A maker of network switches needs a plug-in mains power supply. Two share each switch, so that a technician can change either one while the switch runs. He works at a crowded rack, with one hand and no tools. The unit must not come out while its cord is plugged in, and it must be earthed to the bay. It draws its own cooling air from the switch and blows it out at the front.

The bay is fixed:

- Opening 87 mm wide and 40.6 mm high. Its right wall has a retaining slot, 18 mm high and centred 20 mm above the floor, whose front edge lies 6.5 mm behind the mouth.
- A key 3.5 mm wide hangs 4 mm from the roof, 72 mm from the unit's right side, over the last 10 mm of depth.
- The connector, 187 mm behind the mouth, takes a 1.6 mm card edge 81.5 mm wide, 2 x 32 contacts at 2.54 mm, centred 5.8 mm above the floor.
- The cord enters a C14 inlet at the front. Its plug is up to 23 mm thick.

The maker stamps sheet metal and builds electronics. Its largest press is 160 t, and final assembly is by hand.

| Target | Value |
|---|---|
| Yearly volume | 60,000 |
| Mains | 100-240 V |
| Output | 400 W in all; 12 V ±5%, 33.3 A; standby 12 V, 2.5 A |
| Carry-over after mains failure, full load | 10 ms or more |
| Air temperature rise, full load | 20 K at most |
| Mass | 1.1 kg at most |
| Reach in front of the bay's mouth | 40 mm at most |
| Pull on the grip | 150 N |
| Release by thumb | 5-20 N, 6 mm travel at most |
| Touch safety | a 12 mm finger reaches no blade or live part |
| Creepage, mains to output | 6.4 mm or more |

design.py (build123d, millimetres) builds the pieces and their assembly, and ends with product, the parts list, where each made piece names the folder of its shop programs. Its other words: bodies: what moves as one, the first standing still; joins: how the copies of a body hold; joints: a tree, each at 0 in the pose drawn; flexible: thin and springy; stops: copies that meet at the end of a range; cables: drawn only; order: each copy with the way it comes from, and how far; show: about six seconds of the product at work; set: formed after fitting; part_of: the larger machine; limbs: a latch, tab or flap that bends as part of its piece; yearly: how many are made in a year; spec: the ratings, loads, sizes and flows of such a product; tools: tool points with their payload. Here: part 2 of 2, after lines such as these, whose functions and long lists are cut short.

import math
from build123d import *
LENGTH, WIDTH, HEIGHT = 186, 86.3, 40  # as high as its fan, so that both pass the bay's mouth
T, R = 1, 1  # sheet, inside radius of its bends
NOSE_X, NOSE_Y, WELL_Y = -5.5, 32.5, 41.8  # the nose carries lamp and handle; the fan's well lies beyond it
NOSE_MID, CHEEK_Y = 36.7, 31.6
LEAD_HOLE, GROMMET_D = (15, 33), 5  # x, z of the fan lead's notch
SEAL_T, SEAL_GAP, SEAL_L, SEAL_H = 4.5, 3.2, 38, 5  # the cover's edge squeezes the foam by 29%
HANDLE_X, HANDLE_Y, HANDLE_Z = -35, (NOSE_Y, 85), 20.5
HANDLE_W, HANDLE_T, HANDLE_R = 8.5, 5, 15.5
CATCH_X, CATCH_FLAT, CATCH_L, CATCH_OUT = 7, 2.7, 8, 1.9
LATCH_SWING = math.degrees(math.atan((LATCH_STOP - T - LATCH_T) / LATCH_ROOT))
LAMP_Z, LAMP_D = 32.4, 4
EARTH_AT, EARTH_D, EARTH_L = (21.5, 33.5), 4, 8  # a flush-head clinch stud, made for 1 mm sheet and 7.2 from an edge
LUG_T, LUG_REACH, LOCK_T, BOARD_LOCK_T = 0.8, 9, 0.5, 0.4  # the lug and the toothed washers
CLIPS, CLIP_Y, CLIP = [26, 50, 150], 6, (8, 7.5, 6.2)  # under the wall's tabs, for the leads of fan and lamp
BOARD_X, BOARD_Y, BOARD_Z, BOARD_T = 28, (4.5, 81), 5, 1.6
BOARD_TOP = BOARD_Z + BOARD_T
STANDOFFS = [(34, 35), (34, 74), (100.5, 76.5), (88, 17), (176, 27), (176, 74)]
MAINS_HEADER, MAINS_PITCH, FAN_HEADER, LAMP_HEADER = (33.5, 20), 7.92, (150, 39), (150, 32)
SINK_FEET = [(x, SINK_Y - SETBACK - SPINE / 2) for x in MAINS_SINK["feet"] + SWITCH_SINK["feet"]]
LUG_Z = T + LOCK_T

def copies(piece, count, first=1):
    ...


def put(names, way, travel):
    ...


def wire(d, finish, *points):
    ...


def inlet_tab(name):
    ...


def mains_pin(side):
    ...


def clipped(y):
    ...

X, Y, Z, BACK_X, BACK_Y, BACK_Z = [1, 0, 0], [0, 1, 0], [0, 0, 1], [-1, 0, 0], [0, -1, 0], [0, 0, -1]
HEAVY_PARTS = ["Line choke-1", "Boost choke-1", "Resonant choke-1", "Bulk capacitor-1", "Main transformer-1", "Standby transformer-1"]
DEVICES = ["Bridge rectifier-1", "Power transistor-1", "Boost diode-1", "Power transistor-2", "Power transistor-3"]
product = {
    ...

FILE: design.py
    "stops": [{"joint": "latch", "at": LATCH_SWING, "between": ["latch", "Base-1"]}],

    # the inlet comes wired, with sleeved tabs, a lug and a plug; the leads of fan and lamp have reinforced sleeving and plugs
    "cables": [
        wire(2.2, "brown plastic", (inlet_tab("live"), X), ((27, 23, 20), Z), ((30, 24, 25), X), (mains_pin(1), BACK_Z)),
        wire(2.2, "blue plastic", (inlet_tab("neutral"), X), (mains_pin(-1), BACK_Z)),
        wire(2.2, "#7fae2e plastic", (inlet_tab("earth"), X), ((25, 27, 16), BACK_Z), ((EARTH_AT[0], 21, 7), BACK_Y),
             ((EARTH_AT[0], EARTH_AT[1] - LUG_REACH, LUG_Z + 1.7), Y)),
        wire(2.6, "black plastic", ((LEAD_HOLE[0], WELL_Y + 2.5, LEAD_HOLE[1]), BACK_Y), ((LEAD_HOLE[0], WELL_Y - 2, LEAD_HOLE[1]), BACK_Y),
             ((17, 20, 36), BACK_Y), *clipped(1.3), ((158, 22, 32), Y), ((*FAN_HEADER, BOARD_TOP + 6), BACK_Z)),
        wire(1.8, "black plastic", ((NOSE_X + 8, NOSE_MID, LAMP_Z), X), ((11, 28, 36), BACK_Y), ((13, 14, 35.5), BACK_Y), *clipped(-1.3),
             ((161, 18, 29), Y), ((*LAMP_HEADER, BOARD_TOP + 6), BACK_Z)),
    ],
    "order": [
        {"put": ["Base-1"]},
        put(copies("Standoff", len(STANDOFFS)) + ["Earth stud-1"], BACK_Z, 10),
        put(copies("Case rivet", 2), BACK_Y, 10),
        {"group": "nose", "steps": [{"put": ["Fan bracket-1"]}, put(["Status lamp-1"], X, 15)]},
        {"put": ["@nose"], "path": [[-11, 0, 0], [0, 0, 45]]},
        put(["Case rivet-3"], BACK_Z, 10),
        put(copies("Case rivet", 4, 4), Y, 10),
        put(["Mains inlet-1"], BACK_X, 40),
        {"put": ["Latch-1", "Thumb pad-1"], "path": [[0, CATCH_OUT + T + 0.2, 0], [-80, 0, 0]]},
        put(copies("Latch rivet", 2), BACK_Y, 10),
        put(["Toothed washer-1"], Z, 40),
        {"put": ["Earth lug-1"], "path": [[0, 0, EARTH_L - T], [10, 0, 0], [0, 0, 35]]},
        put(["Toothed washer-2"], Z, 40),
        put(["Earth nut-1"], Z, 40),
        {"put": ["Liner-1"], "path": [[0, 0, BOARD_Z - T + 0.3], [165, 0, 0]]},
        {"group": "converter", "steps": [
            {"put": ["Main board-1"]},
            # each device lies on a film of thermal paste, too thin to draw
            {"group": "long sink", "steps": [{"put": ["Long heat sink-1"]}, put(DEVICES[:3], Y, 15), put(copies("Device screw", 3), Y, 15)]},
            {"group": "short sink", "steps": [{"put": ["Short heat sink-1"]}, put(DEVICES[3:], Y, 15), put(copies("Device screw", 2, 4), Y, 15)]},
            put(["@long sink"], Z, 15),
            put(["@short sink"], Z, 15),
            put(copies("Sink screw", len(SINK_FEET)), BACK_Z, 15),
            put(HEAVY_PARTS + ["Control card-1"], Z, 35),
        ]},
        {"put": ["@converter"], "path": [[0, 0, 3.2], [165, 0, 0]]},
        put(copies("Board washer", len(STANDOFFS)), Z, 40),
        put(copies("Board screw", len(STANDOFFS)), Z, 40),
        {"put": copies("Lead clip", len(CLIPS)), "path": [[0, 0, -0.5], [0, 10, 0], [0, 0, 15]]},
        put(["Fan frame-1", "Fan rotor-1"], Z, 45),
        put(["Grommet-1"], Z, 10),
        put(["Fan guard-1"], BACK_X, 20),
        put(copies("Fan washer", 4), BACK_X, 20),
        put(copies("Fan screw, thread lock", 4), BACK_X, 45),
        put(["Fan seal-1"], Z, 10),
        put(["Handle-1"], BACK_X, 20),
        put(copies("Handle screw, thread lock", 2), BACK_X, 35),
        {"group": "lid", "steps": [
            {"put": ["Cover-1"]},
            put(copies("Earthing finger", 2), Z, 10),
            {"put": ["Top liner-1"], "path": [[0, 0, -10], [-10, 0, 0], [0, 0, -25]]},
        ]},
        {"put": ["@lid"], "path": [[SEAL_T - SEAL_GAP + 0.3, 0, 0], [0, 0, 40]]},
        put(copies("Cover screw", 4), Z, 10),
        put(copies("Cover screw", 2, 5), Y, 10),
        put(["Rating label-1", "Test label-1"], Z, 10),
    ],
    "show": [
        {"light": True, "seconds": 1},
        {"move": {"fan": 1800}, "seconds": 3, "steady": True},
        {"light": False, "seconds": 0.5},
        {"move": {"latch": LATCH_SWING}, "seconds": 1},
        {"move": {"latch": 0}, "seconds": 0.7},
    ],
    "spec": {
        "volts": 230, "watts": 400, "size": [None, WIDTH + CATCH_OUT, None],  # it takes 100 to 240 V, and the watts are its output
        "mates": [["Mains inlet-1", "C14"], ["Fan bracket-1", "fan 40 seat"], ["Fan frame-1", "fan 40"]],  # bay and card edge are the maker's own
        "swap": {"pull": BACK_X, "grip": "Handle-1", "release": "latch", "tools": False},
        # the sinks are tied to the primary's return, which swings to the mains' peak
        "live": {"Long heat sink-1": 340, "Short heat sink-1": 340, "Line choke-1": 340,
                 **dict.fromkeys(["Boost choke-1", "Resonant choke-1", "Bulk capacitor-1", "Control card-1"], 390)},
        "air": {"in": X, "watts": 44, "rise": 15},
        "loads": [{"on": "Handle-1", "newtons": 150, "way": BACK_X, "at": [HANDLE_X + HANDLE_W, sum(HANDLE_Y) / 2, HANDLE_Z]}],
    },
}
